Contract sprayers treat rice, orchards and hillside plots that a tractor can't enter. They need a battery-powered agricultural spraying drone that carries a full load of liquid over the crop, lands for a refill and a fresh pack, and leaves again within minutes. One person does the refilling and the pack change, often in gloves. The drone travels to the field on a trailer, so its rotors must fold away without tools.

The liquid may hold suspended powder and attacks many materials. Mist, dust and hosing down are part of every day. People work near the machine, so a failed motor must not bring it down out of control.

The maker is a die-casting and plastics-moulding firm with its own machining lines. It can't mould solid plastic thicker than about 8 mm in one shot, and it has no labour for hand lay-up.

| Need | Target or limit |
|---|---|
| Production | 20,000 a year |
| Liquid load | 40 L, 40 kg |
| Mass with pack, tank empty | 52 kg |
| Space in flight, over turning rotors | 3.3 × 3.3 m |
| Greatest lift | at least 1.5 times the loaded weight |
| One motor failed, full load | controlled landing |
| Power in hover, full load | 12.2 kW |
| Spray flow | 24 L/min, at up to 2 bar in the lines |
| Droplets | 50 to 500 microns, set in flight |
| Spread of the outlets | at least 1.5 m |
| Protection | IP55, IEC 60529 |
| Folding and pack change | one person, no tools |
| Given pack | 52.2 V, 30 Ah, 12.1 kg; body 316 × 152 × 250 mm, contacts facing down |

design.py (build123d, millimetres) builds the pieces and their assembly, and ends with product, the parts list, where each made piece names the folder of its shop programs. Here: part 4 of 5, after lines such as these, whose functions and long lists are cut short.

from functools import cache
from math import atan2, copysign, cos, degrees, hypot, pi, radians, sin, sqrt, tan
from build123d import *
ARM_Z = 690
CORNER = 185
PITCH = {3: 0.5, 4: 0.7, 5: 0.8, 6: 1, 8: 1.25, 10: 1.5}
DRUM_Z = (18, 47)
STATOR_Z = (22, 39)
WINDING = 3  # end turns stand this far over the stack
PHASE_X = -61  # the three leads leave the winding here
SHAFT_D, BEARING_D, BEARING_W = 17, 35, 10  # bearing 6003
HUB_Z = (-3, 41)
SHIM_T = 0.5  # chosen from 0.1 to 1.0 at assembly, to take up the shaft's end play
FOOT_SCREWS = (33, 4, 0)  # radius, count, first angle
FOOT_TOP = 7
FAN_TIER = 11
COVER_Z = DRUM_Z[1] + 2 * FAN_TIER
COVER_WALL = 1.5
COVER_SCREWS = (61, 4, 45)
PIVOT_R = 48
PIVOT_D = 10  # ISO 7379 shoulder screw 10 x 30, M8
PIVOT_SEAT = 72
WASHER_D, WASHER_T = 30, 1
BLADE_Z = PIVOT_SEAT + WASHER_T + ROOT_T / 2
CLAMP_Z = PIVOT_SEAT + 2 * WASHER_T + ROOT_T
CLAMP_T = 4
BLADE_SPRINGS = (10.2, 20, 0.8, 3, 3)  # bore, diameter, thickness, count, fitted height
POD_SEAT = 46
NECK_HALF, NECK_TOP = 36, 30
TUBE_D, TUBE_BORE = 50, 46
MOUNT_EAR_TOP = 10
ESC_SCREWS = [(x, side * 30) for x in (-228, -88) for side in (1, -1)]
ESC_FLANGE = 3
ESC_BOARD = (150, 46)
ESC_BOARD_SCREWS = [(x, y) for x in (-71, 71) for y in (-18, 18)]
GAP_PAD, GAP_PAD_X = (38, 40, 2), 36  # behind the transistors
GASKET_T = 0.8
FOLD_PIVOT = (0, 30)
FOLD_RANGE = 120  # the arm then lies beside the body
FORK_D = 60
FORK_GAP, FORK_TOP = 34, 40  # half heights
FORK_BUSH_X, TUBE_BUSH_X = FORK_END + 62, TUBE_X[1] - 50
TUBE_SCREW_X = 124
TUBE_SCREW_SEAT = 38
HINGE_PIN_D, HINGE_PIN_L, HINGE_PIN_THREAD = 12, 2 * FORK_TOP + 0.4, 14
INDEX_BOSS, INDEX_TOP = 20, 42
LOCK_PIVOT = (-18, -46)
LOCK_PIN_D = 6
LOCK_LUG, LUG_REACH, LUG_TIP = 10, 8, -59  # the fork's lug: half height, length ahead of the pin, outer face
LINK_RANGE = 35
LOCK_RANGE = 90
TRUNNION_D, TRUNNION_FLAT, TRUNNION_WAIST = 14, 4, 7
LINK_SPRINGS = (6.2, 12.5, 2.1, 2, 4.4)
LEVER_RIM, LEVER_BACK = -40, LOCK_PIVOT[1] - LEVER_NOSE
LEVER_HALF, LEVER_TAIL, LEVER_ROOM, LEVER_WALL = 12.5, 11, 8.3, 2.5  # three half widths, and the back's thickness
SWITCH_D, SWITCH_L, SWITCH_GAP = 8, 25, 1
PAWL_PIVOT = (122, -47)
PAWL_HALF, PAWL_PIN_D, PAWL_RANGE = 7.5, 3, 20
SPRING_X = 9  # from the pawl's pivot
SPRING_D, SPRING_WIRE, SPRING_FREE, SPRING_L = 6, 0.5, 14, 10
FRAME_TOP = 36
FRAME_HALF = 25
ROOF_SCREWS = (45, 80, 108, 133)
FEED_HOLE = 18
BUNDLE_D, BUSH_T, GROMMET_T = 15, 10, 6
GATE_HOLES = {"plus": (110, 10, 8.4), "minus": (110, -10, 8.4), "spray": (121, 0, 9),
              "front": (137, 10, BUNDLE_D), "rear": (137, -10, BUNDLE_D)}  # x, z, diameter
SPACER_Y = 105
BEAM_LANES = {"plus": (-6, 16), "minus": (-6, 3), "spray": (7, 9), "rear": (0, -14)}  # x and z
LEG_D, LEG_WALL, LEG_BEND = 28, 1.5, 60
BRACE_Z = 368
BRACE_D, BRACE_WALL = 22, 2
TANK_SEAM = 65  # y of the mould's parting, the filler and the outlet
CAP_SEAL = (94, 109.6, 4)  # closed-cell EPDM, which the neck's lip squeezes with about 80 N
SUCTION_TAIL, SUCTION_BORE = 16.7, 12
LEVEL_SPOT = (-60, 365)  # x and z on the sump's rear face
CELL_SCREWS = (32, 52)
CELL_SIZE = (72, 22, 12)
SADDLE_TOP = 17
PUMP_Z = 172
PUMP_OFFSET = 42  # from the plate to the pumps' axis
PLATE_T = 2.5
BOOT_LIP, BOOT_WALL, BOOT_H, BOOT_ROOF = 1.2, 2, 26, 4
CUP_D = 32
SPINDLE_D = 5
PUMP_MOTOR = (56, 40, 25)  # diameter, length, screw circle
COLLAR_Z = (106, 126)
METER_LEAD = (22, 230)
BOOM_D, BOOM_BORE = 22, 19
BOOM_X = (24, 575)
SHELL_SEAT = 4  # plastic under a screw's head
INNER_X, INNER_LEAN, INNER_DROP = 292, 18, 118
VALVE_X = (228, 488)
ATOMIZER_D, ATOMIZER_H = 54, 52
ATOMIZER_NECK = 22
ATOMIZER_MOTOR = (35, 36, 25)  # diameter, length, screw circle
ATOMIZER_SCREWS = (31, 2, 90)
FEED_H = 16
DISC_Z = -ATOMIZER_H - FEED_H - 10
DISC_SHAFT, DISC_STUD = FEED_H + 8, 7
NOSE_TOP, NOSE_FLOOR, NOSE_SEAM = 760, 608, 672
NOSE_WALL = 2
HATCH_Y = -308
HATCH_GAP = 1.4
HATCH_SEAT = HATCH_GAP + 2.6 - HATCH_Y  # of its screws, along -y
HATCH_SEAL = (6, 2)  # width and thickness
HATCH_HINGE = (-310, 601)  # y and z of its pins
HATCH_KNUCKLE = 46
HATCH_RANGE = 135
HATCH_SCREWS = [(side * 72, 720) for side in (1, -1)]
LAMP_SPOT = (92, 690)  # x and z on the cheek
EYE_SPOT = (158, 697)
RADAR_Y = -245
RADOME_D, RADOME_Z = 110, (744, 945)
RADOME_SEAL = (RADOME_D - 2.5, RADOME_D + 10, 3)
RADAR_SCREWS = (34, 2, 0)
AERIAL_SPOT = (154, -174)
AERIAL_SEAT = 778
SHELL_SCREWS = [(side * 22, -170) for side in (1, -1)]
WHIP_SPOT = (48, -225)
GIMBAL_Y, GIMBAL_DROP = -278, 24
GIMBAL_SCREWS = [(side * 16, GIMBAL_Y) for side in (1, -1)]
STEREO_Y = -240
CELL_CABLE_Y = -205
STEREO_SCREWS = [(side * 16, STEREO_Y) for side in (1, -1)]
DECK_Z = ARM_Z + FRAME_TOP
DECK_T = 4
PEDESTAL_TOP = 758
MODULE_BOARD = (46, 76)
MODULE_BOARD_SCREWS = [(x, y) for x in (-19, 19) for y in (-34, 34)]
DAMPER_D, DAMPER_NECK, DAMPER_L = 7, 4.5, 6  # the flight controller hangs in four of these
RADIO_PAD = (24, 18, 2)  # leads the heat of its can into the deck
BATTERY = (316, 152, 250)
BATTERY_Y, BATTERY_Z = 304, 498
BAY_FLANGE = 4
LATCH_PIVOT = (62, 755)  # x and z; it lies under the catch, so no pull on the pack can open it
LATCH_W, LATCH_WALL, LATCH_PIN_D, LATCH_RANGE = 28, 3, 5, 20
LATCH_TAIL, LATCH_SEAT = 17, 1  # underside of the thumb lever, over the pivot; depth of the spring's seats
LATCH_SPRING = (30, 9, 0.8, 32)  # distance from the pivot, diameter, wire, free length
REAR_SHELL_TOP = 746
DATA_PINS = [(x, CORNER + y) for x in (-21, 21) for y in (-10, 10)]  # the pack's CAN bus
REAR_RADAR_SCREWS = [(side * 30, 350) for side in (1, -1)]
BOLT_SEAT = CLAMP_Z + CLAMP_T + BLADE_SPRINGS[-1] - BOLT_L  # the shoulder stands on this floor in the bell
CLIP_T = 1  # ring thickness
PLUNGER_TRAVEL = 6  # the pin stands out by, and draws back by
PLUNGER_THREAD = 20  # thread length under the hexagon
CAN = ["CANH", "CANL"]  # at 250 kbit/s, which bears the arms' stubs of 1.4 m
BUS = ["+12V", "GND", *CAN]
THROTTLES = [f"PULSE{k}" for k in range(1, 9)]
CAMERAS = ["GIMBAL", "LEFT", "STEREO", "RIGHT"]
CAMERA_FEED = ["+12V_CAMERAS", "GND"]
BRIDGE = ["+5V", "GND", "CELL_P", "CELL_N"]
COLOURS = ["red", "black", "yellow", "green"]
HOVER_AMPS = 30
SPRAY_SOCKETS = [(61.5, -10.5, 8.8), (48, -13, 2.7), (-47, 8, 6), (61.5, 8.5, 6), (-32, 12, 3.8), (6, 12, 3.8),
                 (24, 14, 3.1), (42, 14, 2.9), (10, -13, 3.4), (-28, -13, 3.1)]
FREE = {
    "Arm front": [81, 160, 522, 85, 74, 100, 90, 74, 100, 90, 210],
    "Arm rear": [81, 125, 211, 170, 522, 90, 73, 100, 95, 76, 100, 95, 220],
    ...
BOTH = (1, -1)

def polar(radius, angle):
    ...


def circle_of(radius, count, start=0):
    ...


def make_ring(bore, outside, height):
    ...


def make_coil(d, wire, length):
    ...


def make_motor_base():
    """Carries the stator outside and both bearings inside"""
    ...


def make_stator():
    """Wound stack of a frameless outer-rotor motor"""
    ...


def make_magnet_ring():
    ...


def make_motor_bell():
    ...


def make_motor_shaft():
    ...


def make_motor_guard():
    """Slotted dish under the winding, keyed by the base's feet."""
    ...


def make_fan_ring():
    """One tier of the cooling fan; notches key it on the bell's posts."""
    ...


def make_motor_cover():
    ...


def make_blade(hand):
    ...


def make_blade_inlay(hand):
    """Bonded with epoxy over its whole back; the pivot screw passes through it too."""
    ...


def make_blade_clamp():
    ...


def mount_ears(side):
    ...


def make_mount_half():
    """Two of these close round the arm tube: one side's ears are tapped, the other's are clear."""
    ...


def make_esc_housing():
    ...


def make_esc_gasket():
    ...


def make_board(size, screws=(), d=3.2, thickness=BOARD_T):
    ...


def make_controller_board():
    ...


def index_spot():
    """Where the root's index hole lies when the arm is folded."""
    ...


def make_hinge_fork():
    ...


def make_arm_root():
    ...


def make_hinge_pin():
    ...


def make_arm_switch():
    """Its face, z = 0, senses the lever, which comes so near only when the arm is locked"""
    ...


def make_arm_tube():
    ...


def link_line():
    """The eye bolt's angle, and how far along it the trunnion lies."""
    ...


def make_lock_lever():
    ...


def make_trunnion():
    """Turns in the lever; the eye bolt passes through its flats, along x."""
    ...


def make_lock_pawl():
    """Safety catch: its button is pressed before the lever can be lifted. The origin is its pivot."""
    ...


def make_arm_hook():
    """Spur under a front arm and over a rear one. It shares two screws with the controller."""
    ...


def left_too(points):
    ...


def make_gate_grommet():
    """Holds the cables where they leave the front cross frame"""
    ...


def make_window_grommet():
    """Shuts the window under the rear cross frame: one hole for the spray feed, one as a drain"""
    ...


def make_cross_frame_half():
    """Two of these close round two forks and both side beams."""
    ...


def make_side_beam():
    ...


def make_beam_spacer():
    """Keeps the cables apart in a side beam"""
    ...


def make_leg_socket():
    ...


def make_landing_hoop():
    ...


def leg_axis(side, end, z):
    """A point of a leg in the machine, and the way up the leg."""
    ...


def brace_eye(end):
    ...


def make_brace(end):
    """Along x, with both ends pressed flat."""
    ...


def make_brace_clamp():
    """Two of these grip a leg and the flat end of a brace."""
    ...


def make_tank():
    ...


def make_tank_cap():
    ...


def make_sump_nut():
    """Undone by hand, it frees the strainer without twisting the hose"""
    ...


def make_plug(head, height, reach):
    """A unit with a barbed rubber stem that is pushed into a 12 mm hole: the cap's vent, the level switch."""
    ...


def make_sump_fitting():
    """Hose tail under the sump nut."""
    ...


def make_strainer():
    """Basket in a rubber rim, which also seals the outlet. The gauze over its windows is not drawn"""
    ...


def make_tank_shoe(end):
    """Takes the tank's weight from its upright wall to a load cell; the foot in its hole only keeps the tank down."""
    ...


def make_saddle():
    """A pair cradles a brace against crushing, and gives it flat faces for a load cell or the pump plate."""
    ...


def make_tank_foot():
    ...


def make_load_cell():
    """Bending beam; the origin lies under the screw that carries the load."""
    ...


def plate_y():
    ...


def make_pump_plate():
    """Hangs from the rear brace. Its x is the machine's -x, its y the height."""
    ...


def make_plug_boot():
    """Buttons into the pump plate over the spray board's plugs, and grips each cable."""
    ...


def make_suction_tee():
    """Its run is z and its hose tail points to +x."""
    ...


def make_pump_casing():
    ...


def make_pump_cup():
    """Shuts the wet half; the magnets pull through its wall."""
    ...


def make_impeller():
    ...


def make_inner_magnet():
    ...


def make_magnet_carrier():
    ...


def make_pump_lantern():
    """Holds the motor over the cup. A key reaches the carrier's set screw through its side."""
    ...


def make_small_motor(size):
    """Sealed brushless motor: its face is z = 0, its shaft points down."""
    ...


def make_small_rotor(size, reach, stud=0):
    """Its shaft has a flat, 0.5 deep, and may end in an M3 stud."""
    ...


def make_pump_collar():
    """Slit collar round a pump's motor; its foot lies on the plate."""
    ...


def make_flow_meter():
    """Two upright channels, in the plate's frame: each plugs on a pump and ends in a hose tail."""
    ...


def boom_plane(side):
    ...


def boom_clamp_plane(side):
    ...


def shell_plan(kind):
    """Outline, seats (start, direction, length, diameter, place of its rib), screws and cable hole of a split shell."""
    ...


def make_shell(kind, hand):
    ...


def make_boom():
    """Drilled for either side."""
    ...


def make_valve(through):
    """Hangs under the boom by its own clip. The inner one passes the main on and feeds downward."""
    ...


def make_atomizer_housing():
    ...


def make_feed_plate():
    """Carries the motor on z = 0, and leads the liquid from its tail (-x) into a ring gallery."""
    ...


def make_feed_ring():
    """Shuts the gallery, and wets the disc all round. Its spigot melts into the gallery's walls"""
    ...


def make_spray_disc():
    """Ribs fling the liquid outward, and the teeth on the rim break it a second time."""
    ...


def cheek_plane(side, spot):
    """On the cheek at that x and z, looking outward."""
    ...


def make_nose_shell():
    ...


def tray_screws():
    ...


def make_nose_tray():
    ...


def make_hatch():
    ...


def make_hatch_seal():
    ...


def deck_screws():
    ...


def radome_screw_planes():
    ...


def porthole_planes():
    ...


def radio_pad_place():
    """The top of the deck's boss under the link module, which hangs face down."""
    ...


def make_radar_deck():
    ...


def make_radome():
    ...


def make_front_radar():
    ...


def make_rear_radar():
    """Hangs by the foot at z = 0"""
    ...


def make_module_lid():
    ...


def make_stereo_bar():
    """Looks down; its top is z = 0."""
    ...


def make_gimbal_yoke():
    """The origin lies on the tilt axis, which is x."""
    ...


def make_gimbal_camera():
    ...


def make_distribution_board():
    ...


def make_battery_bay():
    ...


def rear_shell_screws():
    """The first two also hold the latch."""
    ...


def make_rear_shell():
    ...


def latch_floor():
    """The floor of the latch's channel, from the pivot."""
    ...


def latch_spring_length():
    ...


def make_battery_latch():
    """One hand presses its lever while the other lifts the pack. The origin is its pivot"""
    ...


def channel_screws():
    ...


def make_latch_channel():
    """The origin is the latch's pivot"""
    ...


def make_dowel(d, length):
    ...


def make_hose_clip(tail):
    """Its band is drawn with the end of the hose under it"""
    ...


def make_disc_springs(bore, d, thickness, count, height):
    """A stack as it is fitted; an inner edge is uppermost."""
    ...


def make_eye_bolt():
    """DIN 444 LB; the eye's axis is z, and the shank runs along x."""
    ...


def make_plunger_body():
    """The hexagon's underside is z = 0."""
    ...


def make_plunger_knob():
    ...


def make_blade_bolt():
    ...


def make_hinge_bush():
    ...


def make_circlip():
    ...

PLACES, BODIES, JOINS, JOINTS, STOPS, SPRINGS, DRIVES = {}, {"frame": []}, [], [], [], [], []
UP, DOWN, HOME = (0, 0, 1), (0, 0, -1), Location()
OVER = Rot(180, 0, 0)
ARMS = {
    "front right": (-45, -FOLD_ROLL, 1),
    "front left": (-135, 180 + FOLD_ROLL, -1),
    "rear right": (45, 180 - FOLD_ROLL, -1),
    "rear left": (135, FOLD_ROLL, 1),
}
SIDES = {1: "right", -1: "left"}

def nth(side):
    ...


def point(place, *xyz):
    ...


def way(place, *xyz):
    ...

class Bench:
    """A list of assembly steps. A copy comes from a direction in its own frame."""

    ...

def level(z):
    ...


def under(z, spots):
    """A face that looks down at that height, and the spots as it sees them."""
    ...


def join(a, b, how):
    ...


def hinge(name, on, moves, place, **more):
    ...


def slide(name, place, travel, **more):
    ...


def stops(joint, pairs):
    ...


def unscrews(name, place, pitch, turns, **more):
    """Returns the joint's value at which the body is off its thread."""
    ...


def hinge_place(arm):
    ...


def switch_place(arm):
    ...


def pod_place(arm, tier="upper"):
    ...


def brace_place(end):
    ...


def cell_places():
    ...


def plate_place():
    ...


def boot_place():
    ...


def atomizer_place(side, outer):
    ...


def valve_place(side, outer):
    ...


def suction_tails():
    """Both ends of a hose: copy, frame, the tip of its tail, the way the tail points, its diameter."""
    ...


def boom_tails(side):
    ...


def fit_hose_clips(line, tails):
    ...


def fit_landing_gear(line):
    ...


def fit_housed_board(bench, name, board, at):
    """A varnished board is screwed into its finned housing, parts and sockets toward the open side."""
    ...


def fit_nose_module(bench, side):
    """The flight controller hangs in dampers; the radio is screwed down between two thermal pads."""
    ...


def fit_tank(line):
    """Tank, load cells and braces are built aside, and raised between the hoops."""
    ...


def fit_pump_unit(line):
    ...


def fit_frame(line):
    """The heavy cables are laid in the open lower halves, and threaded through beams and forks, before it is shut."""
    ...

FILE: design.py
def fit_rotor(line, arm, tier):
    """Returns the joint values at which its blades lie stowed, along the arm or 40 degrees aside from it."""
    name, body = f"{arm} {tier} rotor", f"{arm} arm"
    bearing, _, hand = ARMS[arm]
    flip = 1 if tier == "upper" else -1
    at = pod_place(arm, tier) * level(POD_SEAT)
    angle = -flip * bearing % 180
    spin = at * Rot(0, 0, angle)
    motor, bell = Bench(body), Bench(name)
    base = motor.put("Motor base", at)
    stator = motor.put("Stator", at)
    join(stator, base, "glue")
    rings = [motor.unit("Bearing outer ring", "Bearing inner ring", at * level(z), name, comes)
             for z, comes in ((HUB_Z[0], DOWN), (HUB_Z[1] - BEARING_W, UP))]
    drum = bell.put("Motor bell", spin)
    magnets = bell.put("Magnet ring", spin, DOWN)
    shaft = bell.put("Motor shaft", spin, UP, 80)
    join(magnets, drum, "glue")
    join(shaft, drum, "press")
    for outer, inner in rings:
        join(outer, base, "press")
        join(inner, shaft, "glue")  # the shaft slides in, so no fitting force passes through the balls
    motor.take(f"{name} bell", bell, way(at, *UP), 70)
    motor.put("Shim ring", spin * level(HUB_Z[0] - SHIM_T), DOWN, 10, name)
    join(motor.put("Circlip", spin * level(HUB_Z[0] - SHIM_T - CLIP_T), DOWN, 10, name), shaft, "snap")
    line.put("Motor guard", at, body=body)
    line.take(f"{name} motor", motor, way(at, *UP), 60)
    line.screws("ISO4762", 5, 16, at * level(FOOT_TOP), circle_of(*FOOT_SCREWS), body, 70)
    for k in (0, 1):
        line.put("Fan ring", spin * level(DRUM_Z[1] + k * FAN_TIER), body=name)
    line.put("Motor cover", spin * level(COVER_Z), body=name)
    line.screws("ISO7380", 3, 8, spin * level(COVER_Z + COVER_WALL), circle_of(*COVER_SCREWS), name)
    hinge(name, body, name, at)
    DRIVES.append({"joint": name, "by": [stator, magnets], "rated": 9, "peak": 15, "speed": 12840})  # 2,140 rpm cap

    seats = [spin * Rot(0, 0, turn) * Pos(PIVOT_R, 0, 0) for turn in (0, 180)]
    washers = line.put_all("Blade washer", [seat * level(PIVOT_SEAT) for seat in seats], body=name)
    piece = "Anticlockwise blade" if hand * flip > 0 else "Clockwise blade"
    folds = [f"{arm} {tier} blade {k}" for k in (1, 2)]
    blades = []
    for seat, fold in zip(seats, folds):
        bonded, place = Bench(fold), seat * level(BLADE_Z) * (HOME if flip > 0 else OVER)
        blades.append(bonded.put(piece, place))
        join(bonded.put(f"{piece} inlay", place, DOWN, 30), blades[-1], "glue")
        line.take(fold, bonded, way(at, *UP), 60)
    line.put_all("Blade washer", [seat * level(CLAMP_Z - WASHER_T) for seat in seats], body=name)
    clamp = line.put("Blade clamp", spin * level(CLAMP_Z), body=name)
    line.put_all("Blade springs", [seat * level(CLAMP_Z + CLAMP_T) for seat in seats], body=name)
    line.put_all("Blade bolt", [seat * level(BOLT_SEAT) for seat in seats], body=name)
    for fold, seat, blade, washer in zip(folds, seats, blades, washers):
        hinge(fold, name, fold, seat * level(BLADE_Z), range=[-90, 90], holds_by=[washer, blade])
        stops(fold, dict.fromkeys((-90, 90), [blade, clamp]))
    aside = (40 if "right" in arm else -40) * (("front" in arm) == (flip > 0))  # these pass between the folded arms
    return {name: 90 - angle + aside, folds[0]: 90, folds[1]: -90}


def fit_lock(line, arm, fork, root):
    """Returns the joint values at which it is undone and swung clear."""
    at, (link, lock, catch) = hinge_place(arm), (f"{arm} {word}" for word in ("link", "lock", "pawl"))
    angle, reach = link_line()
    eye, pivot = at * Pos(*LOCK_PIVOT) * Rot(0, 0, angle), at * Pos(*PAWL_PIVOT)
    along, roof = eye * Plane.YZ.offset(reach).location, LEVER_BACK + LEVER_WALL - PAWL_PIVOT[1]
    buckle = Bench(link)
    lever = buckle.put("Lock lever", at, body=lock)
    spring = buckle.put("Lock spring", pivot * Pos(SPRING_X, roof) * Rot(-90, 0, 0), body=lock)
    pawl = buckle.put("Lock pawl", pivot, (0, 1, 0), body=catch)
    join(buckle.put("Pawl pin", pivot * level(-LEVER_TAIL), body=lock), lever, "press")
    buckle.put("Lock trunnion", eye * Pos(reach, 0))
    rod = Bench(link)
    bolt = rod.put("Eye bolt", eye)
    rod.put("Thin nut M6", along * level(-TRUNNION_FLAT) * OVER, DOWN)
    buckle.take(f"{arm} eye bolt", rod, way(along, *DOWN), 40)
    buckle.put("Link springs", along * level(TRUNNION_FLAT))
    buckle.by_way_of([14 * v for v in way(along, *UP)], [40 * v for v in way(at, 0, 1, 0)])
    buckle.put("Lock nut M6", along * level(TRUNNION_FLAT + LINK_SPRINGS[-1]))
    buckle.by_way_of([9 * v for v in way(along, *UP)], [40 * v for v in way(at, 0, 1, 0)])
    line.take(f"{arm} buckle", buckle, UP, 0)
    line.by_way_of(*([far * v for v in way(at, *polar(1, turn), 0)] for far, turn in ((11.5, 0), (8, -60), (60, -90))))
    join(line.put("Lock pin", eye * level(-LOCK_LUG)), fork, "press")

    hinge(link, "frame", link, eye * OVER, range=[0, LINK_RANGE], after={catch: PAWL_RANGE, lock: LOCK_RANGE},
          holds_by=[lever, root])
    hinge(lock, link, lock, eye * Pos(reach, 0) * OVER, range=[0, LOCK_RANGE], after={catch: PAWL_RANGE},
          holds_by=[pawl, root])
    hinge(catch, lock, catch, pivot * OVER, range=[0, PAWL_RANGE])
    SPRINGS.append({"copy": spring, "from": [lock, point(pivot, SPRING_X, roof, 0)],
                    "to": [catch, point(pivot, SPRING_X, roof + SPRING_L, 0)]})
    stops(link, {0: [lever, root], LINK_RANGE: [bolt, fork]})
    stops(lock, {0: [lever, root], LOCK_RANGE: [lever, bolt]})
    stops(catch, {0: [pawl, lever], PAWL_RANGE: [pawl, lever]})
    return {catch: PAWL_RANGE, lock: LOCK_RANGE, link: LINK_RANGE}


def fit_plunger(line, arm):
    """It stands on the ear that leans away from the blades. Returns the joint value at which it is drawn back."""
    name, ear = f"{arm} plunger", hinge_place(arm) * Pos(*index_spot()) * (HOME if "right" in arm else OVER)
    at, unit = ear * level(FORK_GAP + PLUNGER_THREAD), Bench()
    pair = unit.unit("Index plunger body", "Index plunger knob", at, name)
    unit.put("Plunger nut", ear * level(INDEX_TOP), DOWN, 30)
    line.take(name, unit, way(at, *UP), 30)
    slide(name, at, PLUNGER_TRAVEL, holds_by=pair)
    return {name: PLUNGER_TRAVEL}


def fit_arm(line, arm, fork):
    at, body = hinge_place(arm), f"{arm} arm"
    bench = Bench(body)
    root = bench.put("Arm root", at)
    tube = bench.put("Arm tube", at, (1, 0, 0), 100)
    join(tube, root, "glue")
    join(bench.put("Tube bush", at * Plane.YZ.offset(TUBE_BUSH_X).location, UP, 90), tube, "press")
    for half in (HOME, OVER):
        bench.screws("ISO4762", 5, 16, at * half * Pos(TUBE_SCREW_X, 0, TUBE_SCREW_SEAT))
    bench.put("Arm switch", switch_place(arm), UP, 30)
    line.take(body, bench, way(at, 1, 0, 0), 60)
    foot = at * Pos(*FOLD_PIVOT) * (HOME if way(at, *UP)[2] > 0 else OVER) * level(-HINGE_PIN_L / 2)
    join(line.put("Hinge pin", foot, UP, 100, body), root, "glue")
    line.put("Washer M8", foot * OVER, UP, 20, body)
    line.put("Lock nut M8", foot * OVER * level(1.6), UP, 20, body)
    undone = fit_lock(line, arm, fork, root) | fit_plunger(line, arm)

    tip = Bench(body)
    for tier in ("lower", "upper"):
        tip.put("Motor mount half", pod_place(arm, tier))
    for tier in ("upper", "lower"):
        tip.screws("ISO4762", 5, 20, pod_place(arm, tier) * level(MOUNT_EAR_TOP), mount_ears(-1))
    stowed = {}
    for tier in ("upper", "lower"):
        stowed |= fit_rotor(tip, arm, tier)
        seat = pod_place(arm, tier) * level(NECK_TOP + GASKET_T)
        tip.put("Controller gasket", seat * level(-GASKET_T))
        fit_housed_board(tip, f"{arm} {tier} controller", "Controller board", seat)
        tip.by_way_of([30 * v for v in way(seat, *UP)], [300 * v for v in way(seat, -1, 0, 2)])
        flange = seat * level(ESC_FLANGE)
        hooked = ("front" in arm) == (tier == "lower")
        if hooked:
            tip.put("Arm hook", flange)
            tip.screws("ISO7380", 3, 12, flange * level(3), ESC_SCREWS[:2])
        tip.screws("ISO7380", 3, 10, flange, ESC_SCREWS[2 * hooked:])
    line.steps += tip.steps
    return stowed | undone


def fit_arms(line):
    ready = {arm: fit_arm(line, arm, f"Hinge fork-{k}") for k, arm in enumerate(ARMS, 1)}
    for k, arm in enumerate(ARMS, 1):
        side = arm.split()[1]
        after = ready[f"front {side}"] | ready[f"rear {side}"]
        if "front" in arm:
            after[f"rear {side} fold"] = FOLD_RANGE
        hinge(f"{arm} fold", "frame", f"{arm} arm", hinge_place(arm) * Pos(*FOLD_PIVOT), range=[0, FOLD_RANGE],
              after=after, holds_by=[f"Lock lever-{k}", f"Arm root-{k}"])
        stops(f"{arm} fold", dict.fromkeys((0, FOLD_RANGE), [f"Arm root-{k}", f"Hinge fork-{k}"]))


def fit_shell(line, kind, at):
    """The screws draw both halves on the tubes between them."""
    title = {"clamp": "Boom clamp", "inner": "Inner stalk", "outer": "Outer stalk"}[kind]
    line.put(f"{title} body", at, DOWN, 20)
    line.put(f"{title} cap", at, UP, 20)
    line.screws("TAPPING", 3.5, 16, at * level(SHELL_SEAT), shell_plan(kind)[2], travel=35)


def fit_atomizer(line, side, outer):
    at, name = atomizer_place(side, outer), f"{SIDES[side]} {'outer' if outer else 'inner'} disc"
    bench, face = Bench(), at * level(-ATOMIZER_H)
    join(bench.put("Feed plate", face), bench.put("Feed ring", face * level(-FEED_H), DOWN), "weld")
    motor = bench.unit("Atomizer motor", "Atomizer motor rotor", face, name)
    below = face * level(-2.5) * OVER
    bench.screws("ISO7380", 3, 8, below, circle_of(ATOMIZER_MOTOR[2] / 2, 2, 90))
    bench.put("Atomizer housing", at)
    bench.screws("TAPPING", 2.9, 13, below, circle_of(*ATOMIZER_SCREWS))
    bench.put("Spray disc", at * level(DISC_Z), DOWN, body=name)
    bench.put("Lock nut M3", at * level(DISC_Z) * OVER, UP, 10, name)
    line.take(f"{name} atomizer", bench, way(at, *DOWN), 60)
    hinge(name, "frame", name, face)
    DRIVES.append({"joint": name, "by": motor, "rated": 0.2, "peak": 0.35, "speed": 51000})


def fit_booms(line):
    for side in BOTH:
        at = boom_plane(side).location
        boom = line.put("Spray boom", at, (1, 0, 0))
        fit_shell(line, "clamp", boom_clamp_plane(side).location)
        for outer, kind in enumerate(("inner", "outer")):
            valve = line.put(f"{kind.title()} valve", valve_place(side, outer), (1, 0, 0),
                             BOOM_X[1] + 20 - VALVE_X[outer])
            join(valve, boom, "clamp")
            fit_atomizer(line, side, outer)
            fit_shell(line, kind, at)
        for tails in boom_tails(side).values():
            fit_hose_clips(line, tails)


def fit_stud_unit(bench, piece, at, wall=NOSE_WALL):
    bench.put(piece, at, UP, 20)
    bench.put("Panel nut", at * level(-wall) * OVER, UP, 9)


def fit_nose(line):
    deck = Bench()
    join(deck.put("Radar deck"), deck.put("Radio thermal pad", radio_pad_place()), "glue")
    radar = Pos(0, RADAR_Y, PEDESTAL_TOP)
    deck.put("Front radar", radar)
    deck.screws("ISO7380", 4, 10, radar * level(-2.5) * OVER, circle_of(*RADAR_SCREWS))
    radome = deck.put("Radome", travel=200)
    for plane in porthole_planes():
        join(deck.put("Radome window", plane.location, UP, 10), radome, "glue")
    for plane in radome_screw_planes():
        deck.screws("ISO7380", 3, 6, plane.offset(RADOME_D / 2 - 0.05).location)
    for side in BOTH:
        fit_nose_module(deck, side)
    line.take("deck", deck, UP, 80)
    line.screws("ISO7380", 5, 12, level(DECK_Z + DECK_T), deck_screws())

    tray = Bench()
    join(tray.put("Nose tray"), tray.put("Floor grommet", Pos(0, CELL_CABLE_Y, NOSE_FLOOR - 2)), "press")
    tilt = Pos(0, GIMBAL_Y, NOSE_FLOOR - GIMBAL_DROP)
    gimbal = tray.unit("Gimbal yoke", "Gimbal camera", tilt, "camera", DOWN)
    hinge("camera tilt", "frame", "camera", tilt * Rot(0, 90, 0), range=[0, 90])
    DRIVES.append({"joint": "camera tilt", "by": gimbal, "rated": 0.03, "peak": 0.06, "speed": 90})
    tray.put("Stereo bar", Pos(0, STEREO_Y, NOSE_FLOOR), DOWN)
    tray.screws("ISO7380", 3, 8, level(NOSE_FLOOR + NOSE_WALL), GIMBAL_SCREWS + STEREO_SCREWS)
    for spot in left_too([WHIP_SPOT]):
        fit_stud_unit(tray, "Radio aerial", Pos(*spot, NOSE_FLOOR) * OVER)
    line.take("tray", tray, DOWN, 30)
    line.by_way_of((0, 0, -24), (0, -200, 0))
    line.screws("ISO7380", 5, 10, *under(ARM_Z - FRAME_TOP - 2.5, tray_screws()))
    line.by_way_of((0, 0, -115), (0, -250, 0))

    shell = Bench()
    join(shell.put("Nose shell"),
         shell.put("Radome seal", Pos(0, RADAR_Y, NOSE_TOP - NOSE_WALL - RADOME_SEAL[2]), DOWN), "glue")
    for side in BOTH:
        fit_stud_unit(shell, "Satellite aerial", Pos(side * AERIAL_SPOT[0], AERIAL_SPOT[1], AERIAL_SEAT),
                      NOSE_WALL + 0.5)
        fit_stud_unit(shell, "Vision camera", cheek_plane(side, EYE_SPOT).location)
    line.take("shell", shell, UP, 290)
    line.screws("ISO7380", 4, 10, level(NOSE_TOP), SHELL_SCREWS)

    hatch = Bench("hatch")
    join(hatch.put("Hatch"),
         hatch.put("Hatch seal", Plane.XZ.offset(HATCH_GAP - HATCH_Y - HATCH_SEAL[1]).location, DOWN), "glue")
    for side in BOTH:
        fit_stud_unit(hatch, "Lamp", cheek_plane(side, LAMP_SPOT).location)
    line.take("hatch", hatch, (0, -1, 0), 80)
    for side in BOTH:
        pin = Pos(side * (HATCH_KNUCKLE - 7.4), *HATCH_HINGE) * Rot(0, side * 90, 0)
        join(line.put("Hatch pin", pin, UP, 15), "Nose tray-1", "press")
    undone = {}
    for k, spot in enumerate(HATCH_SCREWS, 1):
        seat = Plane.XZ.offset(HATCH_SEAT).location * Pos(*spot)
        (screw,) = line.screws("ISO4762", 4, 10, seat, body=f"hatch screw {k}", travel=70)
        undone |= unscrews(f"hatch screw {k}", seat, PITCH[4], 10)
    hinge("hatch", "frame", "hatch", Pos(0, *HATCH_HINGE) * Rot(0, 90, 0), range=[0, HATCH_RANGE], after=undone,
          holds_by=[screw, "Hatch-1"])
    stops("hatch", {0: ["Hatch-1", "Radar deck-1"], HATCH_RANGE: ["Hatch-1", "Nose tray-1"]})


def fit_bay(line):
    flange = DECK_Z + BAY_FLANGE
    line.put("Battery bay", travel=300)
    line.screws("ISO7380", 5, 12, level(flange), left_too([(ROOF_SCREWS[3], CORNER)]))
    line.put("Rear radar", Pos(0, REAR_RADAR_SCREWS[0][1], BATTERY_Z - 7), (0, 1, 0), 100)
    line.screws("ISO7380", 4, 10, level(BATTERY_Z - 4), REAR_RADAR_SCREWS)
    join(line.put("Plug boot", boot_place()), "Pump plate-1", "press")
    line.by_way_of((0, -6, 0), (222, 0, 0), (0, 0, -400))
    line.put("Battery socket")
    line.screws("ISO4762", 5, 20, level(flange + 6), left_too([(ROOF_SCREWS[0], CORNER)]))
    line.put("Rear shell")
    line.screws("ISO7380", 5, 30, level(REAR_SHELL_TOP), rear_shell_screws()[2:])


def fit_battery(line):
    at, floor = Pos(LATCH_PIVOT[0], CORNER, LATCH_PIVOT[1]), latch_floor()
    seat = at * Pos(LATCH_SPRING[0], 0, floor - LATCH_SEAT)
    channel = line.put("Latch channel", at)
    line.screws("ISO7380", 5, 35, at * level(floor), channel_screws())
    pack = line.put("Battery", travel=300, body="battery")
    spring = line.put("Latch spring", seat)
    latch = line.put("Battery latch", at, body="battery latch")  # every later pack pushes the barb back by its ramp
    line.by_way_of((0, 0, 3), (8, 0, 0), (0, 0, 40))
    axis = at * Rot(-90, 0, 0)
    join(line.put("Latch pin", axis * level(-LATCH_W / 2 - 3.5), UP, 40), channel, "press")
    hinge("battery latch", "frame", "battery latch", axis, range=[0, LATCH_RANGE])
    SPRINGS.append({"copy": spring, "from": ["frame", point(seat, 0, 0, 0)],
                    "to": ["battery latch", point(seat, 0, 0, latch_spring_length())]})
    stops("battery latch", dict.fromkeys((0, LATCH_RANGE), [latch, channel]))
    slide("battery", Pos(0, BATTERY_Y, BATTERY_Z), BATTERY[2], comes_out=True, after={"battery latch": LATCH_RANGE},
          holds_by="hand")
    stops("battery", {0: [pack, "Battery bay-1"]})


def lay_out():
    line = Bench()
    for stage in (fit_frame, fit_landing_gear, fit_tank, fit_pump_unit, fit_booms, fit_bay, fit_arms, fit_nose,
                  fit_battery):
        stage(line)
    return line.steps


# ======== Harnesses

HARNESSES = []
HUB, SPRAYER = "Distribution board-1", "Spray board-1"
OPEN_FRAME = "Gate grommet-2"  # the last step before the upper halves shut the frame
MODULES = {1: "Avionics board-1", -1: "Radio board-1"}


def bus(outlet):
    """Pins of a socket that has a fuse of its own."""
    return [f"+12V_{outlet}", *BUS[1:]]


def video(camera):
    """Pins of a camera's socket: picture and commands go by a USB pair."""
    return [f"+12V_{camera}", "GND", f"DP_{camera}", f"DM_{camera}"]


def arm_signals(number):
    """Pins of an arm's socket: upper controller, lower controller, lock switch."""
    return [[*CAN, pulse, "GND"] for pulse in THROTTLES[2 * number - 2:2 * number]] + [["+5V", f"LOCK{number}", "GND"]]


class Loom:
    """One harness. Its points are given in the frame `place`, and mirrored in x if `side` is -1."""

    def __init__(self, name, after, place=HOME, side=1, like=None):
        self.after, self.place, self.side, self.lengths = after, place, side, iter(FREE.get(like or name, ()))
        self.ends, self.holds, self.runs, self.wires, self.cables = {}, {}, [], [], []
        HARNESSES.append({"name": name, "after": after, "ends": self.ends, "holds": self.holds, "runs": self.runs,
                          "wires": self.wires, "cables": self.cables})

    def at(self, spot, place=None):
        x, y, z = spot
        return point(place, x, y, z) if place else point(self.place, self.side * x, y, z)

    def heading(self, vector, place=None):
        x, y, z = vector
        return way(place, x, y, z) if place else way(self.place, self.side * x, y, z)

    def plug(self, key, board, ref, **more):
        self.ends[key] = {"board": board, "ref": f"J{ref}", **more}
        if board in MODULES.values():  # their leads are plugged in while the deck lies on the bench
            self.ends[key]["after"] = f"@{board[:-2].lower()}"
        if board == HUB and self.after == OPEN_FRAME:
            self.ends[key]["after"] = HUB

    def lead(self, key, copy, spot, out, place=None, by="lead", **more):
        self.ends[key] = {"on": copy, "by": by, "at": self.at(spot, place), "out": self.heading(out, place), **more}

    def hold(self, key, spot, along, place=None, **how):
        self.holds[key] = {"at": self.at(spot, place), "along": self.heading(along, place), **how}

    def run(self, *stations, **more):
        """Ends and holds by name, with the points between them along which the fitter leads it."""
        via = []
        for station in stations[:-1]:
            via += [station, next(self.lengths, 0)] if isinstance(station, str) else [self.at(station)]
        self.runs.append({"via": [*via, stations[-1]], **more})

    def pair(self, a, b, size, amps, plus="VBAT"):
        self.wires += [[plus, f"{a}.1", f"{b}.1", f"{size} red silicone", amps],
                       ["GND", f"{a}.2", f"{b}.2", f"{size} black silicone", amps]]

    def cable(self, a, b, nets, first=1, amps=0.1, screened=False):
        """Its cores go from pin `first` onward of a to pin 1 onward of b. Data go in twisted pairs."""
        cores = [[net, str(first + k), str(k + 1), colour, amps if net[0] in "+G" else 0.01]
                 for k, (net, colour) in enumerate(zip(nets, COLOURS[-2:] if nets == CAN else COLOURS))]
        kind, d = f"{len(nets)}x0.14", 2.4 + 0.2 * len(nets)
        if screened or CAN[0] in nets:
            kind, d = f"{len(nets) // 2}x2x{'0.08 screened' if screened else '0.14 twisted'}", 2.1 + 0.35 * len(nets)
        self.cables.append({"kind": f"{kind} cable", "d": d, "from": a, "to": b, "cores": cores})

    def spray_plug(self, key, ref, **more):
        """Plugs into the spray board, and leads through the boot. Returns the hold there."""
        self.plug(key, SPRAYER, ref, keyed="label", fitted_in_place=True, **more)
        self.hold(hold := f"{key} boot", (*SPRAY_SOCKETS[ref - 1][:2], BOOT_H - BOOT_ROOF / 2), UP, boot_place(),
                  by="Plug boot-1", after="Plug boot-1")
        self.run(key, hold)
        return hold

    def gate(self, hole):
        x, z, _ = GATE_HOLES[hole]
        self.hold(hole, (x, 1 - CORNER - FRAME_HALF, ARM_Z + z), (0, 1, 0), by=f"Gate grommet-{nth(self.side)}")

    def through_beam(self, lane):
        x, z = BEAM_LANES[lane]
        for k, y in enumerate((-SPACER_Y, SPACER_Y), 1):
            self.hold(f"beam {k}", (CORNER + x, y, ARM_Z + z), (0, 1, 0), by=f"Beam spacer-{k + 1 - self.side}")
        return "beam 1", "beam 2"


def wire_pack(side):
    """Each lead is pushed through the beam by its bare end, and soldered into the socket's cup later."""
    for k, (pole, net, colour) in enumerate((("plus", "VBAT", "red"), ("minus", "GND", "black"))):
        loom = Loom(f"Pack {pole} {SIDES[side]}", OPEN_FRAME, side=side, like=f"Pack {pole}")
        y, z = CORNER + 16 * k - 8, ARM_Z + GATE_HOLES[pole][1]
        loom.plug("stud", HUB, 2 - side + k, by="ring M6", mm2=25,
                  out=[0, -1, 0])  # an angled lug, drawn straight
        loom.lead("socket", "Battery socket-1", (10, y, DECK_Z + BAY_FLANGE), DOWN, by="solder", amps=150, mm2=25)
        loom.gate(pole)
        loom.run("stud", (93, -256, z), pole, (135, -176, z), (170, -160, z), *loom.through_beam(pole),
                 (175, 150, ARM_Z + 8), (150, y - 4, ARM_Z + 8), (45, y, ARM_Z - 10), "socket")
        loom.wires.append([net, "stud.1", "socket.1", f"AWG4 {colour} silicone", 4 * HOVER_AMPS + 6])


def wire_pack_data():
    loom = Loom("Pack data", OPEN_FRAME)
    loom.plug("hub", HUB, 25, keyed="label")
    loom.lead("socket", "Battery socket-1", (DATA_PINS[-1][0] + 3, CORNER, DECK_Z + BAY_FLANGE), DOWN, by="solder")
    loom.gate("spray")
    loom.run("hub", (75, -250, 655), (115, -245, 665), "spray", (145, -174, 686), (178, -150, 694),
             *loom.through_beam("spray"), (185, 150, 708), (140, CORNER, 712), (50, CORNER, 708), "socket",
             cover="conduit 6")
    loom.cable("hub", "socket", CAN)


def wire_arm(k, arm):
    end, side = arm.split()[0], 1 if "right" in arm else -1
    rear, at, body = end == "rear", hinge_place(arm), f"{arm} arm"
    *throttles, switch = arm_signals(2 - side + rear)
    loom = Loom(f"Arm {arm}", OPEN_FRAME, side=side, like=f"Arm {end}")
    z = ARM_Z + GATE_HOLES[end][1]
    loom.hold("split", (100, -275, z - 6), (1, 0, 0))
    loom.gate(end)
    loom.hold("fork", (FORK_BUSH_X + BUSH_T / 2, 0, 0), (1, 0, 0), at, by=f"Fork bush-{k}")
    loom.hold("tube", (TUBE_BUSH_X + BUSH_T / 2, 0, 0), (1, 0, 0), at, by=f"Tube bush-{k}", after=f"@{body}")
    inside = [(165, -165, 674), *loom.through_beam(end), (200, 198, 686)] if rear else [(168, -178, z - 6)]
    loom.run("split", end, *inside, "fork", cover="braid")
    loom.run("fork", "tube", cover="braid")
    loom.plug("signal", HUB, 14 - side + rear, keyed="label")
    loom.run("signal", "split")
    for tier, name in enumerate(("upper", "lower")):
        board = f"Controller board-{2 * k - 1 + tier}"
        loom.plug(f"{name} plug", HUB, 7 - 2 * side + 2 * rear + tier, keyed="label")
        loom.plug(f"{name} pads", board, 1)
        loom.plug(f"{name} throttle", board, 2, keyed="label")
        loom.run(f"{name} plug", "split")
        loom.run("tube", f"{name} pads")
        loom.run("tube", f"{name} throttle")
        loom.pair(f"{name} plug", f"{name} pads", "AWG10", HOVER_AMPS)
        loom.cable("signal", f"{name} throttle", [*CAN, f"{throttles[tier][2]}>PULSE", "GND>RETURN"], 1 + 4 * tier, 0.01,
                   screened=True)

    tail = Loom(f"Switch {arm}", f"@{body}", at, like="Switch")
    inline = {"by": "JST PH 3", "at": tail.at((8, -15, 0)), "row": tail.heading(UP), "body": body}
    loom.ends["switch"] = inline | {"out": tail.heading((-1, 0, 0)), "mates": f"Switch {arm}.plug", "after": f"@{body}"}
    tail.ends["plug"] = inline | {"out": tail.heading((1, 0, 0)), "mates": f"Arm {arm}.switch", "fitted_in_place": True}
    tail.lead("switch", f"Arm switch-{k}", (0, 0, -SWITCH_L), DOWN, switch_place(arm))
    loom.run("fork", "switch")
    loom.cable("signal", "switch", switch, 9, 0.02)
    tail.run("plug", "switch")
    tail.cable("plug", "switch", switch, amps=0.02)

    for tier, name in enumerate(("upper", "lower")):
        n, pod = 2 * k - 1 + tier, pod_place(arm, name)
        loom = Loom(f"Phases {arm} {name}", f"@{arm} {name} rotor motor", pod, like="Phases")
        loom.plug("pads", f"Controller board-{n}", 3)
        loom.lead("motor", f"Stator-{n}", (PHASE_X, 0, POD_SEAT + STATOR_Z[0] - WINDING), DOWN, row=way(pod, 0, 1, 0),
                  pitch=5.6)
        loom.run("pads", (-78, 0, 9), "motor")
        loom.wires += [[net, f"pads.{pin}", f"motor.{pin}", "AWG10 black silicone", 36]
                       for pin, net in enumerate("UVW", 1)]


def wire_sensor(name, after, board, ref, copy, spot, out, nets, amps, *points, place=None, taped=()):
    """`taped` lists the spots at which the cable is stuck under the radar deck."""
    loom, start = Loom(name, after), "plug"
    if board == SPRAYER:
        start = loom.spray_plug("plug", ref)
    else:
        loom.plug("plug", board, ref, keyed="label")
    loom.lead("unit", copy, spot, out, place)
    tapes = [f"tape {k + 1}" for k in range(len(taped))]
    for tape, at in zip(tapes, taped):
        loom.hold(tape, at, (1, 0, 0), by="tape", on="Radar deck-1")
    loom.run(start, *tapes, *points, "unit")
    loom.cable("plug", "unit", nets, amps=amps, screened=board == MODULES[-1])


def wire_camera(name, camera, after, copy, spot, out, amps, *points, **more):
    wire_sensor(name, after, MODULES[-1], 2 + CAMERAS.index(camera), copy, spot, out, video(camera), amps, *points,
                **more)


def wire_aerial(name, after, board, ref, copy, side, spot, out, *points):
    loom = Loom(name, after, side=side)
    loom.plug("plug", board, ref, exit=[-side, 0, 0])
    loom.lead("aerial", copy, spot, out)
    loom.run("plug", *points, "aerial")
    loom.cables.append({"kind": "coax", "d": 1.13, "from": "plug", "to": "aerial"})

def wire_nose():
    for side, board in MODULES.items():
        n, hand = nth(side), SIDES[side]
        loom = Loom(board[:-2], "@deck", side=side)
        loom.plug("hub", HUB, 18 + n, keyed="label")
        loom.plug("module", board, 1, keyed="label")
        loom.run("hub", (45, -250, 712), "module", cover="twisted")
        (supply, *others), amps = (bus("FLIGHT") + THROTTLES, 0.2) if side > 0 else (bus("RADIO") + CAMERA_FEED, 0.85)
        loom.wires += [[net, f"hub.{k}", f"module.{k}", f"AWG26 {colour} PTFE", amps if net[0] in "+G" else 0.01]
                       for k, (net, colour) in enumerate(zip([f"{supply}>+12V", *others], COLOURS + 8 * ["white"]), 1)]
        across = [(x, -297, DECK_Z - 2) for x in (-25, 50)] if side > 0 else []
        wire_camera(f"Camera {hand}", hand.upper(), "@shell", f"Vision camera-{n}", (0, 0, -10), DOWN, 0.15,
                    (side * 125, -250, 710), place=cheek_plane(side, EYE_SPOT).location, taped=across)
        wire_sensor(f"Lamp {hand}", "@shell", HUB, 21 + n, f"Lamp-{n}", (0, 0, -10), DOWN, [f"+12V_LAMP{n}", "LAMPS"],
                    0.25, (side * 30, -290, 622), (side * 30, -335, 660), (side * 50, -310, 690),
                    place=cheek_plane(side, LAMP_SPOT).location)
        wire_aerial(f"Satellite aerial {hand}", "@shell", board, 2 if side > 0 else 6, f"Satellite aerial-{n}", side,
                    (*AERIAL_SPOT, AERIAL_SEAT - 10), DOWN,
                    (104, -222, 728), (118, -222, 716), (134, -222, 728), (150, -188, 738))
        wire_aerial(f"Radio aerial {hand}", "@tray", MODULES[-1], 6 + n, f"Radio aerial-{n}", 1,
                    (side * WHIP_SPOT[0], WHIP_SPOT[1], NOSE_FLOOR + 10), UP, (7 * side - 83, -230, 724),
                    *([(-30, -240, 721), (0, -245, 690), (45, -240, 640)] if side > 0
                      else [(-66, -236, 690), (-60, -236, 645)]))
    wire_sensor("Front radar", "@deck", HUB, 21, "Front radar-1", (0, RADAR_Y - 28, PEDESTAL_TOP), DOWN, bus("RADAR"), 1)
    wire_camera("Stereo bar", "STEREO", "@tray", "Stereo bar-1", (0, STEREO_Y, NOSE_FLOOR), UP, 0.25,
                (-70, -280, 712), (-15, -280, 685), (-5, -250, 645))
    wire_camera("Gimbal", "GIMBAL", "@tray", "Gimbal yoke-1", (0, GIMBAL_Y, NOSE_FLOOR), UP, 0.35,
                (-80, -288, 712), (-15, -295, 690))

    loom = Loom("Front load cells", "@tray")
    loom.plug("plug", HUB, 24, keyed="label", fitted_in_place=True)
    loom.hold("floor", (0, CELL_CABLE_Y, NOSE_FLOOR + NOSE_WALL / 2), DOWN, by="Floor grommet-1")
    loom.hold("split", (0, -205, 425), DOWN)
    loom.run("plug", (-12, -240, 628), "floor")
    loom.run("floor", (0, -195, 540), (0, -214, 470), "split", cover="sleeve")
    for k, at in enumerate(cell_places()[:2]):
        loom.lead(f"cell {k + 1}", f"Load cell-{k + 1}", (CELL_SIZE[0] - 10, 0, SADDLE_TOP + 8), (1, 0, 0), at)
        loom.run("split", f"cell {k + 1}")
        loom.cable("plug", f"cell {k + 1}", BRIDGE, 1 + 4 * k, 0.02)
    loom.lead("compass", "Compass-1", (0, BRACE_D / 2 + 6, 8), UP, brace_place(0))
    loom.run("split", "compass")
    loom.cable("plug", "compass", bus("COMPASS"), 9, 0.03)


def wire_spray_unit():
    y = brace_eye(1).Y
    loom = Loom("Spray feed", OPEN_FRAME, side=-1)
    loom.plug("hub", HUB, 17)
    loom.plug("hub can", HUB, 18, keyed="label")
    loom.hold("split", (50, -275, 638), (1, 0, 0))
    loom.gate("spray")
    loom.hold("window", (FEED_HOLE, CORNER, ARM_Z - FRAME_TOP + 1), DOWN, by="Window grommet-1")
    for key, z in (("high", 490), ("low", 440)):
        at, up = leg_axis(1, 1, z)
        loom.hold(key, at - Vector(LEG_D / 2 + 5, 0, 0), -up, tie="Landing hoop-2", after="@pump unit")
    loom.hold("brace", (150, y - BRACE_D / 2 - 5, BRACE_Z), (-1, 0, 0), tie="Rear brace-1", after="@pump unit")
    loom.run("hub", "split")
    loom.run("hub can", "split")
    loom.run("split", (108, -250, 660), "spray", (145, -174, 686), (178, -150, 694), *loom.through_beam("spray"),
             (185, 150, 684), (150, CORNER, 676),
             (50, CORNER, 686), "window", (50, CORNER, 615), (165, CORNER - 10, 570), "high", "low", "brace",
             cover="braid")
    loom.run("brace", (85, 220, 340), loom.spray_plug("unit", 1, after="@pump unit"))
    loom.run("brace", (65, 222, 348), loom.spray_plug("unit can", 2, after="@pump unit"))
    loom.pair("hub", "unit", "AWG12", 16, "VSPRAY>VBAT")
    loom.cable("hub can", "unit can", CAN)

    wire_sensor("Flow meter", "@spray module", SPRAYER, 7, "Flow meter-1", (*METER_LEAD, PLATE_T), DOWN,
                ["+12V_FLOW", "GND", "FLOW_R", "FLOW_L"], 0.1, (-23, 228, 275), place=plate_place())
    wire_sensor("Level switch", "@pump unit", SPRAYER, 8, "Level switch-1", (LEVEL_SPOT[0], 207, LEVEL_SPOT[1] - 12),
                DOWN, ["+5V", "LEVEL", "GND"], 0.02, (-48, 218, 308))
    wire_sensor("Rear load cell", "@pump unit", SPRAYER, 10, "Load cell-3",
                (CELL_SCREWS[0] + 10, CELL_SIZE[1] / 2, SADDLE_TOP + 7), (0, 1, 0), BRIDGE,
                0.02, (20, 222, 340), (-25, 218, 380), place=cell_places()[2])
    wire_sensor("Rear radar", "Rear radar-1", SPRAYER, 9, "Rear radar-1",
                (30, REAR_RADAR_SCREWS[0][1] - 26, BATTERY_Z - 77), (0, -1, -1), bus("RADAR"), 0.7,
                (-5, 226, 345), (30, 226, 380), (30, 262, 391))
    for side in BOTH:
        n = nth(side)
        loom = Loom(f"Pump {SIDES[side]}", "@spray module", side=side)
        boot = loom.spray_plug("plug", 4 + n)
        loom.lead("motor", f"Pump motor-{n}", (COLLAR_Z[1] + 4, plate_y() - PUMP_OFFSET, PUMP_Z + PUMP_MOTOR[0] / 2),
                  UP)
        loom.hold("plate", (98, plate_y() - 2.5, 268), (0.4, 0, -1), by="tape", on="Pump plate-1")
        loom.run(boot, (60, 230, 292), "plate", "motor", cover="sleeve")
        loom.pair("plug", "motor", "AWG20", 4, f"V_{SIDES[side][0].upper()}")
        loom.wires.append([f"PUMP_{SIDES[side][0].upper()}", "plug.3", "motor.3", "AWG24 white silicone", 0.01])


def hose(name, d, bore, tails, after, *points, kind="white PU", like=None):
    loom = Loom(name, after, like=like)
    for key, (copy, place, spot, out, _) in zip(("in", "out"), tails):
        loom.lead(key, copy, spot, out, place, "fitting")
    loom.run("in", *points, "out")
    loom.cables.append({"kind": f"{kind} hose {d}x{bore}", "d": d, "from": "in", "to": "out"})


def wire_boom(side):
    n, hand, boom = nth(side), SIDES[side], boom_plane(side).location
    loom = Loom(f"Boom {hand}", f"Outer stalk cap-{n}", boom)
    boot = loom.spray_plug("plug", 2 + n)
    for key, x, r in (("inner", 186, 3.8), ("middle", 350, 2.8), ("outer", 445, 2.8)):
        loom.hold(key, (x, 0, side * (BOOM_D / 2 + r)), (1, 0, 0), tie=f"Spray boom-{n}")
    loom.run(boot, point(boom.inverse(), side * 90, 222, 312), (0, 0, side * 30), (130, 0, side * 25), "inner",
             (INNER_X, 0, side * 24), "middle", "outer", cover="sleeve")
    for outer, kind in enumerate(("inner", "outer")):
        disc, valve, pin, tag = f"{kind} disc", f"{kind} valve", 5 * outer, f"{hand[0].upper()}{outer + 1}"
        x, y = shell_plan(kind)[3]
        seat = atomizer_place(side, outer)
        tail = Loom(f"Atomizer {hand} {kind}", f"{kind.title()} stalk body-{n}", boom, like=f"Atomizer {kind}")
        tail.lead("motor", f"Atomizer motor-{2 * n - 1 + outer}", (0, 0, ATOMIZER_MOTOR[1] - ATOMIZER_H), UP, seat)
        inline = {"by": "Superseal 3", "at": loom.at((VALVE_X[outer] + 16, 6, side * 30)),
                  "row": loom.heading((0, 1, 0))}
        tail.ends["plug"] = inline | {"out": loom.heading((1, 0, 0)), "mates": f"Boom {hand}.{disc}",
                                      "fitted_in_place": True}
        loom.ends[disc] = inline | {"out": loom.heading((-1, 0, 0)), "mates": f"Atomizer {hand} {kind}.plug"}
        loom.lead(valve, f"{kind.title()} valve-{n}", (0, -30, side * 24), (0, 0, side), valve_place(side, outer))
        tail.run("plug", (x - 8, y + 4, side * 30), (x, y, side * 12),
                 point(boom.inverse() * seat, 0, 0, ATOMIZER_NECK + 6),
                 "motor", cover="sleeve")
        loom.run(kind, disc, cover="sleeve")
        loom.run(kind, valve, cover="sleeve")
        for k, (net, size, amps) in enumerate(((f"V_{tag}", "AWG20 red", 3.5), ("GND", "AWG20 black", 3.5),
                                               (f"DISC_{tag}", "AWG22 white", 0.01)), 1):
            loom.wires.append([net, f"plug.{pin + k}", f"{disc}.{k}", f"{size} silicone", amps])
            tail.wires.append([net, f"plug.{k}", f"motor.{k}", f"{size} silicone", amps])
        for k, (net, colour) in enumerate(((f"+12V_{tag[0]}", "orange"), (f"VALVE_{tag}", "blue")), 1):
            loom.wires.append([net, f"plug.{pin + 3 + k}", f"{valve}.{k}", f"AWG26 {colour} silicone", 0.25])

    tails = boom_tails(side)
    for kind, d, bore, points in (("Main", 14, 11, [(20, -70, -side * 66)]), ("Boom", 12, 8, [(340, -28, -side * 30)]),
                                  ("Inner", 10, 8, [(236, -132, -side * 52)]), ("Outer", 10, 8, [])):
        hose(f"{kind} hose {hand}", d, bore, tails[kind], f"Outer stalk cap-{n}", *(point(boom, *p) for p in points),
             like=f"{kind} hose")


def wire_up():
    for k, arm in enumerate(ARMS, 1):
        wire_arm(k, arm)
    for side in BOTH:
        wire_pack(side)
        wire_boom(side)
    wire_pack_data()
    wire_spray_unit()
    wire_nose()
    hose("Suction hose", 19, 15, suction_tails(), "@pump unit", (0, TANK_SEAM + 22, PUMP_Z + 20), kind="black rubber")
    return HARNESSES


# ======== Materials and bought units

BLACK = "#1d1e21 plastic"
CAST = ("aluminium A380", "#1d1e21 paint")
PROFILE = ("aluminium 6063-T6", "#1d1e21 paint")
TUBING = ("aluminium 6061-T6", "#1d1e21 paint")
STAINLESS = ("stainless steel 304", "stainless steel")
SPRING_STEEL = ("stainless spring steel 301", "stainless steel")
NYLON = ("PA6-GF30", BLACK)
PALE = ("PA6-GF30", "#cfd3d8 plastic")
GREY = ("ASA", "#9aa2ad plastic")
WETTED = ("PP-GF30", "#6d7076 plastic")
MILKY = ("HDPE", "#d9dee4 plastic")
SPONGE = ("foam", "black rubber")
RUBBER = ("rubber EPDM", "black rubber")
BOARD = ("FR4", "green")
LIFT_MOTOR = "frameless outer-rotor brushless motor 140 x 17, 48 KV, 52 V, 4000 W peak"
PUMP_DRIVE = "sealed brushless motor 56 x 40 with driver, 52 V 200 W"
DISC_DRIVE = "sealed brushless motor 35 x 36 with driver, 52 V 180 W"
COUPLING = "magnetic coupling, 8 poles, 0.6 N m, inner ring jacketed in PPS"
PLUNGER = "index plunger M12x1.5, pin 6, travel 6, with rest position"
GIMBAL = "one-axis USB camera gimbal with brushless motor, 12 V 4 W"


def thread(male, d, start, end, pitch=None):
    return {"male": male, "d": d, "pitch": pitch or PITCH[d], "from": list(start), "to": list(end)}


def tapped(d, spots, z0, z1):
    return [thread(False, d, (*spot, z0), (*spot, z1)) for spot in spots]


def motor_threads(size):
    return tapped(3, circle_of(size[2] / 2, 2, 90), 0, 7)


def made(folder, stuff, **more):
    return {"folder": folder, "material": stuff[0], "finish": stuff[1], **more}


def bought(name, material, finish, grams, threads=None):
    return {"bought": name, "material": material, "finish": finish, "grams": grams,
            **({"threads": threads} if threads else {})}


def copies(piece, shape):
    return [place * shape for place in PLACES[piece]]


STUD = [thread(True, 12, (0, 0, 0), (0, 0, -10), 1)]

if __name__ == "__main__":
    order = lay_out()
    assembly = Compound(children=[
        *copies("Cross frame half", make_cross_frame_half()),  # Cross frame half
        *copies("Side beam", make_side_beam()),  # Side beam
        *copies("Hinge fork", make_hinge_fork()),  # Hinge fork
        *copies("Arm root", make_arm_root()),  # Arm root
        *copies("Hinge pin", make_hinge_pin()),  # Hinge pin
        *copies("Lock lever", make_lock_lever()),  # Lock lever
        *copies("Lock trunnion", make_trunnion()),  # Lock trunnion
        *copies("Lock pawl", make_lock_pawl()),  # Lock pawl
        *copies("Lock spring", make_coil(SPRING_D, SPRING_WIRE, SPRING_L)),  # Lock spring
        *copies("Motor mount half", make_mount_half()),  # Motor mount half
        *copies("Controller housing", make_esc_housing()),  # Controller housing
        *copies("Controller gasket", make_esc_gasket()),  # Controller gasket
        *copies("Controller board", make_controller_board()),  # Controller board
        *copies("Thermal pad", make_board(GAP_PAD[:2], thickness=GAP_PAD[2])),  # Thermal pad
        *copies("Radio thermal pad", make_board(RADIO_PAD[:2], thickness=RADIO_PAD[2])),  # Radio thermal pad
        *copies("Fork bush", make_ring(BUNDLE_D, FORK_D - 6, BUSH_T)),  # Fork bush
        *copies("Tube bush", make_ring(BUNDLE_D, TUBE_BORE + 0.5, BUSH_T)),  # Tube bush
        *copies("Beam spacer", make_beam_spacer()),  # Beam spacer
        *copies("Window grommet", make_window_grommet()),  # Window grommet
        *copies("Gate grommet", make_gate_grommet()),  # Gate grommet
        *copies("Arm hook", make_arm_hook()),  # Arm hook
        *copies("Motor base", make_motor_base()),  # Motor base
        *copies("Motor bell", make_motor_bell()),  # Motor bell
        *copies("Motor shaft", make_motor_shaft()),  # Motor shaft
        *copies("Motor guard", make_motor_guard()),  # Motor guard
        *copies("Fan ring", make_fan_ring()),  # Fan ring
        *copies("Motor cover", make_motor_cover()),  # Motor cover
        *copies("Anticlockwise blade", make_blade(1)),  # Anticlockwise blade
        *copies("Clockwise blade", make_blade(-1)),  # Clockwise blade
        *copies("Anticlockwise blade inlay", make_blade_inlay(1)),  # Anticlockwise blade inlay
        *copies("Clockwise blade inlay", make_blade_inlay(-1)),  # Clockwise blade inlay
        *copies("Blade clamp", make_blade_clamp()),  # Blade clamp
        *copies("Leg socket", make_leg_socket()),  # Leg socket
        *copies("Landing hoop", make_landing_hoop()),  # Landing hoop
        *copies("Front brace", make_brace(0)),  # Front brace
        *copies("Rear brace", make_brace(1)),  # Rear brace
        *copies("Brace clamp", make_brace_clamp()),  # Brace clamp
        *copies("Brace saddle", make_saddle()),  # Brace saddle
        *copies("Tank", make_tank()),  # Tank
        *copies("Front tank shoe", make_tank_shoe(0)),  # Front tank shoe
        *copies("Rear tank shoe", make_tank_shoe(1)),  # Rear tank shoe
        *copies("Sump nut", make_sump_nut()),  # Sump nut
        *copies("Tank cap", make_tank_cap()),  # Tank cap
        *copies("Cap seal", make_ring(*CAP_SEAL)),  # Cap seal
        *copies("Sump fitting", make_sump_fitting()),  # Sump fitting
        *copies("Pump plate", make_pump_plate()),  # Pump plate
        *copies("Suction tee", make_suction_tee()),  # Suction tee
        *copies("Pump casing", make_pump_casing()),  # Pump casing
        *copies("Pump cup", make_pump_cup()),  # Pump cup
        *copies("Impeller", make_impeller()),  # Impeller
        *copies("Magnet carrier", make_magnet_carrier()),  # Magnet carrier
        *copies("Pump lantern", make_pump_lantern()),  # Pump lantern
        *copies("Pump collar", make_pump_collar()),  # Pump collar
        *copies("Spray board", make_board(ESC_BOARD, ESC_BOARD_SCREWS)),  # Spray board
        *copies("Boom clamp body", make_shell("clamp", -1)),  # Boom clamp body
        *copies("Boom clamp cap", make_shell("clamp", 1)),  # Boom clamp cap
        *copies("Inner stalk body", make_shell("inner", -1)),  # Inner stalk body
        *copies("Inner stalk cap", make_shell("inner", 1)),  # Inner stalk cap
        *copies("Outer stalk body", make_shell("outer", -1)),  # Outer stalk body
        *copies("Outer stalk cap", make_shell("outer", 1)),  # Outer stalk cap
        *copies("Atomizer housing", make_atomizer_housing()),  # Atomizer housing
        *copies("Feed plate", make_feed_plate()),  # Feed plate
        *copies("Feed ring", make_feed_ring()),  # Feed ring
        *copies("Spray disc", make_spray_disc()),  # Spray disc
        *copies("Distribution board", make_distribution_board()),  # Distribution board
        *copies("Avionics board", make_board(MODULE_BOARD, MODULE_BOARD_SCREWS, DAMPER_NECK)),  # Avionics board
        *copies("Radio board", make_board(MODULE_BOARD, MODULE_BOARD_SCREWS)),  # Radio board
        *copies("Radar deck", make_radar_deck()),  # Radar deck
        *copies("Module lid", make_module_lid()),  # Module lid
        *copies("Radome", make_radome()),  # Radome
        *copies("Nose shell", make_nose_shell()),  # Nose shell
        *copies("Nose tray", make_nose_tray()),  # Nose tray
        *copies("Hatch", make_hatch()),  # Hatch
        *copies("Hatch seal", make_hatch_seal()),  # Hatch seal
        *copies("Radome seal", make_ring(*RADOME_SEAL)),  # Radome seal
        *copies("Plug boot", make_plug_boot()),  # Plug boot
        *copies("Rear shell", make_rear_shell()),  # Rear shell
        *copies("Battery bay", make_battery_bay()),  # Battery bay
        *copies("Battery latch", make_battery_latch()),  # Battery latch
        *copies("Latch channel", make_latch_channel()),  # Latch channel
        *copies("Latch spring", make_coil(*LATCH_SPRING[1:3], latch_spring_length())),  # Latch spring
        *copies("Arm tube", make_arm_tube()),  # Arm tube
        *copies("Spray boom", make_boom()),  # Spray boom
        *copies("Hinge bush", make_hinge_bush()),  # Hinge bush
        *copies("Lock pin", make_dowel(LOCK_PIN_D, 2 * LOCK_LUG)),  # Lock pin
        *copies("Pawl pin", make_dowel(PAWL_PIN_D, 2 * LEVER_TAIL)),  # Pawl pin
        *copies("Eye bolt", make_eye_bolt()),  # Eye bolt
        *copies("Link springs", make_disc_springs(*LINK_SPRINGS)),  # Link springs
        *copies("Index plunger body", make_plunger_body()),  # Index plunger body
        *copies("Index plunger knob", make_plunger_knob()),  # Index plunger knob
        *copies("Latch pin", make_dowel(LATCH_PIN_D, LATCH_W + 7)),  # Latch pin
        *copies("Pump spindle", make_dowel(SPINDLE_D, 30)),  # Pump spindle
        *copies("Hatch pin", make_dowel(3, 10)),  # Hatch pin
        *copies("Tank foot", make_tank_foot()),  # Tank foot
        *copies("Hose clip 13", make_hose_clip(9)),  # Hose clip 13
        *copies("Hose clip 16", make_hose_clip(12)),  # Hose clip 16
        *copies("Hose clip 21", make_hose_clip(SUCTION_TAIL)),  # Hose clip 21
        *copies("Arm switch", make_arm_switch()),  # Arm switch
        *copies("Stator", make_stator()),  # Stator
        *copies("Magnet ring", make_magnet_ring()),  # Magnet ring
        *copies("Circlip", make_circlip()),  # Circlip
        *copies("Blade washer", make_ring(PIVOT_D + 0.2, WASHER_D, WASHER_T)),  # Blade washer
        *copies("Shim ring", make_ring(SHAFT_D + 0.1, 22, SHIM_T)),  # Shim ring
        *copies("Blade springs", make_disc_springs(*BLADE_SPRINGS)),  # Blade springs
        *copies("Blade bolt", make_blade_bolt()),  # Blade bolt
        *copies("Load cell", make_load_cell()),  # Load cell
        *copies("Strainer", make_strainer()),  # Strainer
        *copies("Level switch", make_plug(24, 14, 30)),  # Level switch
        *copies("Vent valve", make_plug(20, 4, 7)),  # Vent valve
        *copies("Pump motor", make_small_motor(PUMP_MOTOR)),  # Pump motor
        *copies("Pump motor rotor", make_small_rotor(PUMP_MOTOR, 11)),  # Pump motor rotor
        *copies("Inner magnet", make_inner_magnet()),  # Inner magnet
        *copies("Outer magnet", make_ring(CUP_D + 2, 41.9, 13)),  # Outer magnet
        *copies("Flow meter", make_flow_meter()),  # Flow meter
        *copies("Inner valve", make_valve(True)),  # Inner valve
        *copies("Outer valve", make_valve(False)),  # Outer valve
        *copies("Atomizer motor", make_small_motor(ATOMIZER_MOTOR)),  # Atomizer motor
        *copies("Atomizer motor rotor",
                make_small_rotor(ATOMIZER_MOTOR, DISC_SHAFT, DISC_STUD)),  # Atomizer motor rotor
        *copies("Front radar", make_front_radar()),  # Front radar
        *copies("Rear radar", make_rear_radar()),  # Rear radar
        *copies("Gimbal yoke", make_gimbal_yoke()),  # Gimbal yoke
        *copies("Gimbal camera", make_gimbal_camera()),  # Gimbal camera
        *copies("Stereo bar", make_stereo_bar()),  # Stereo bar
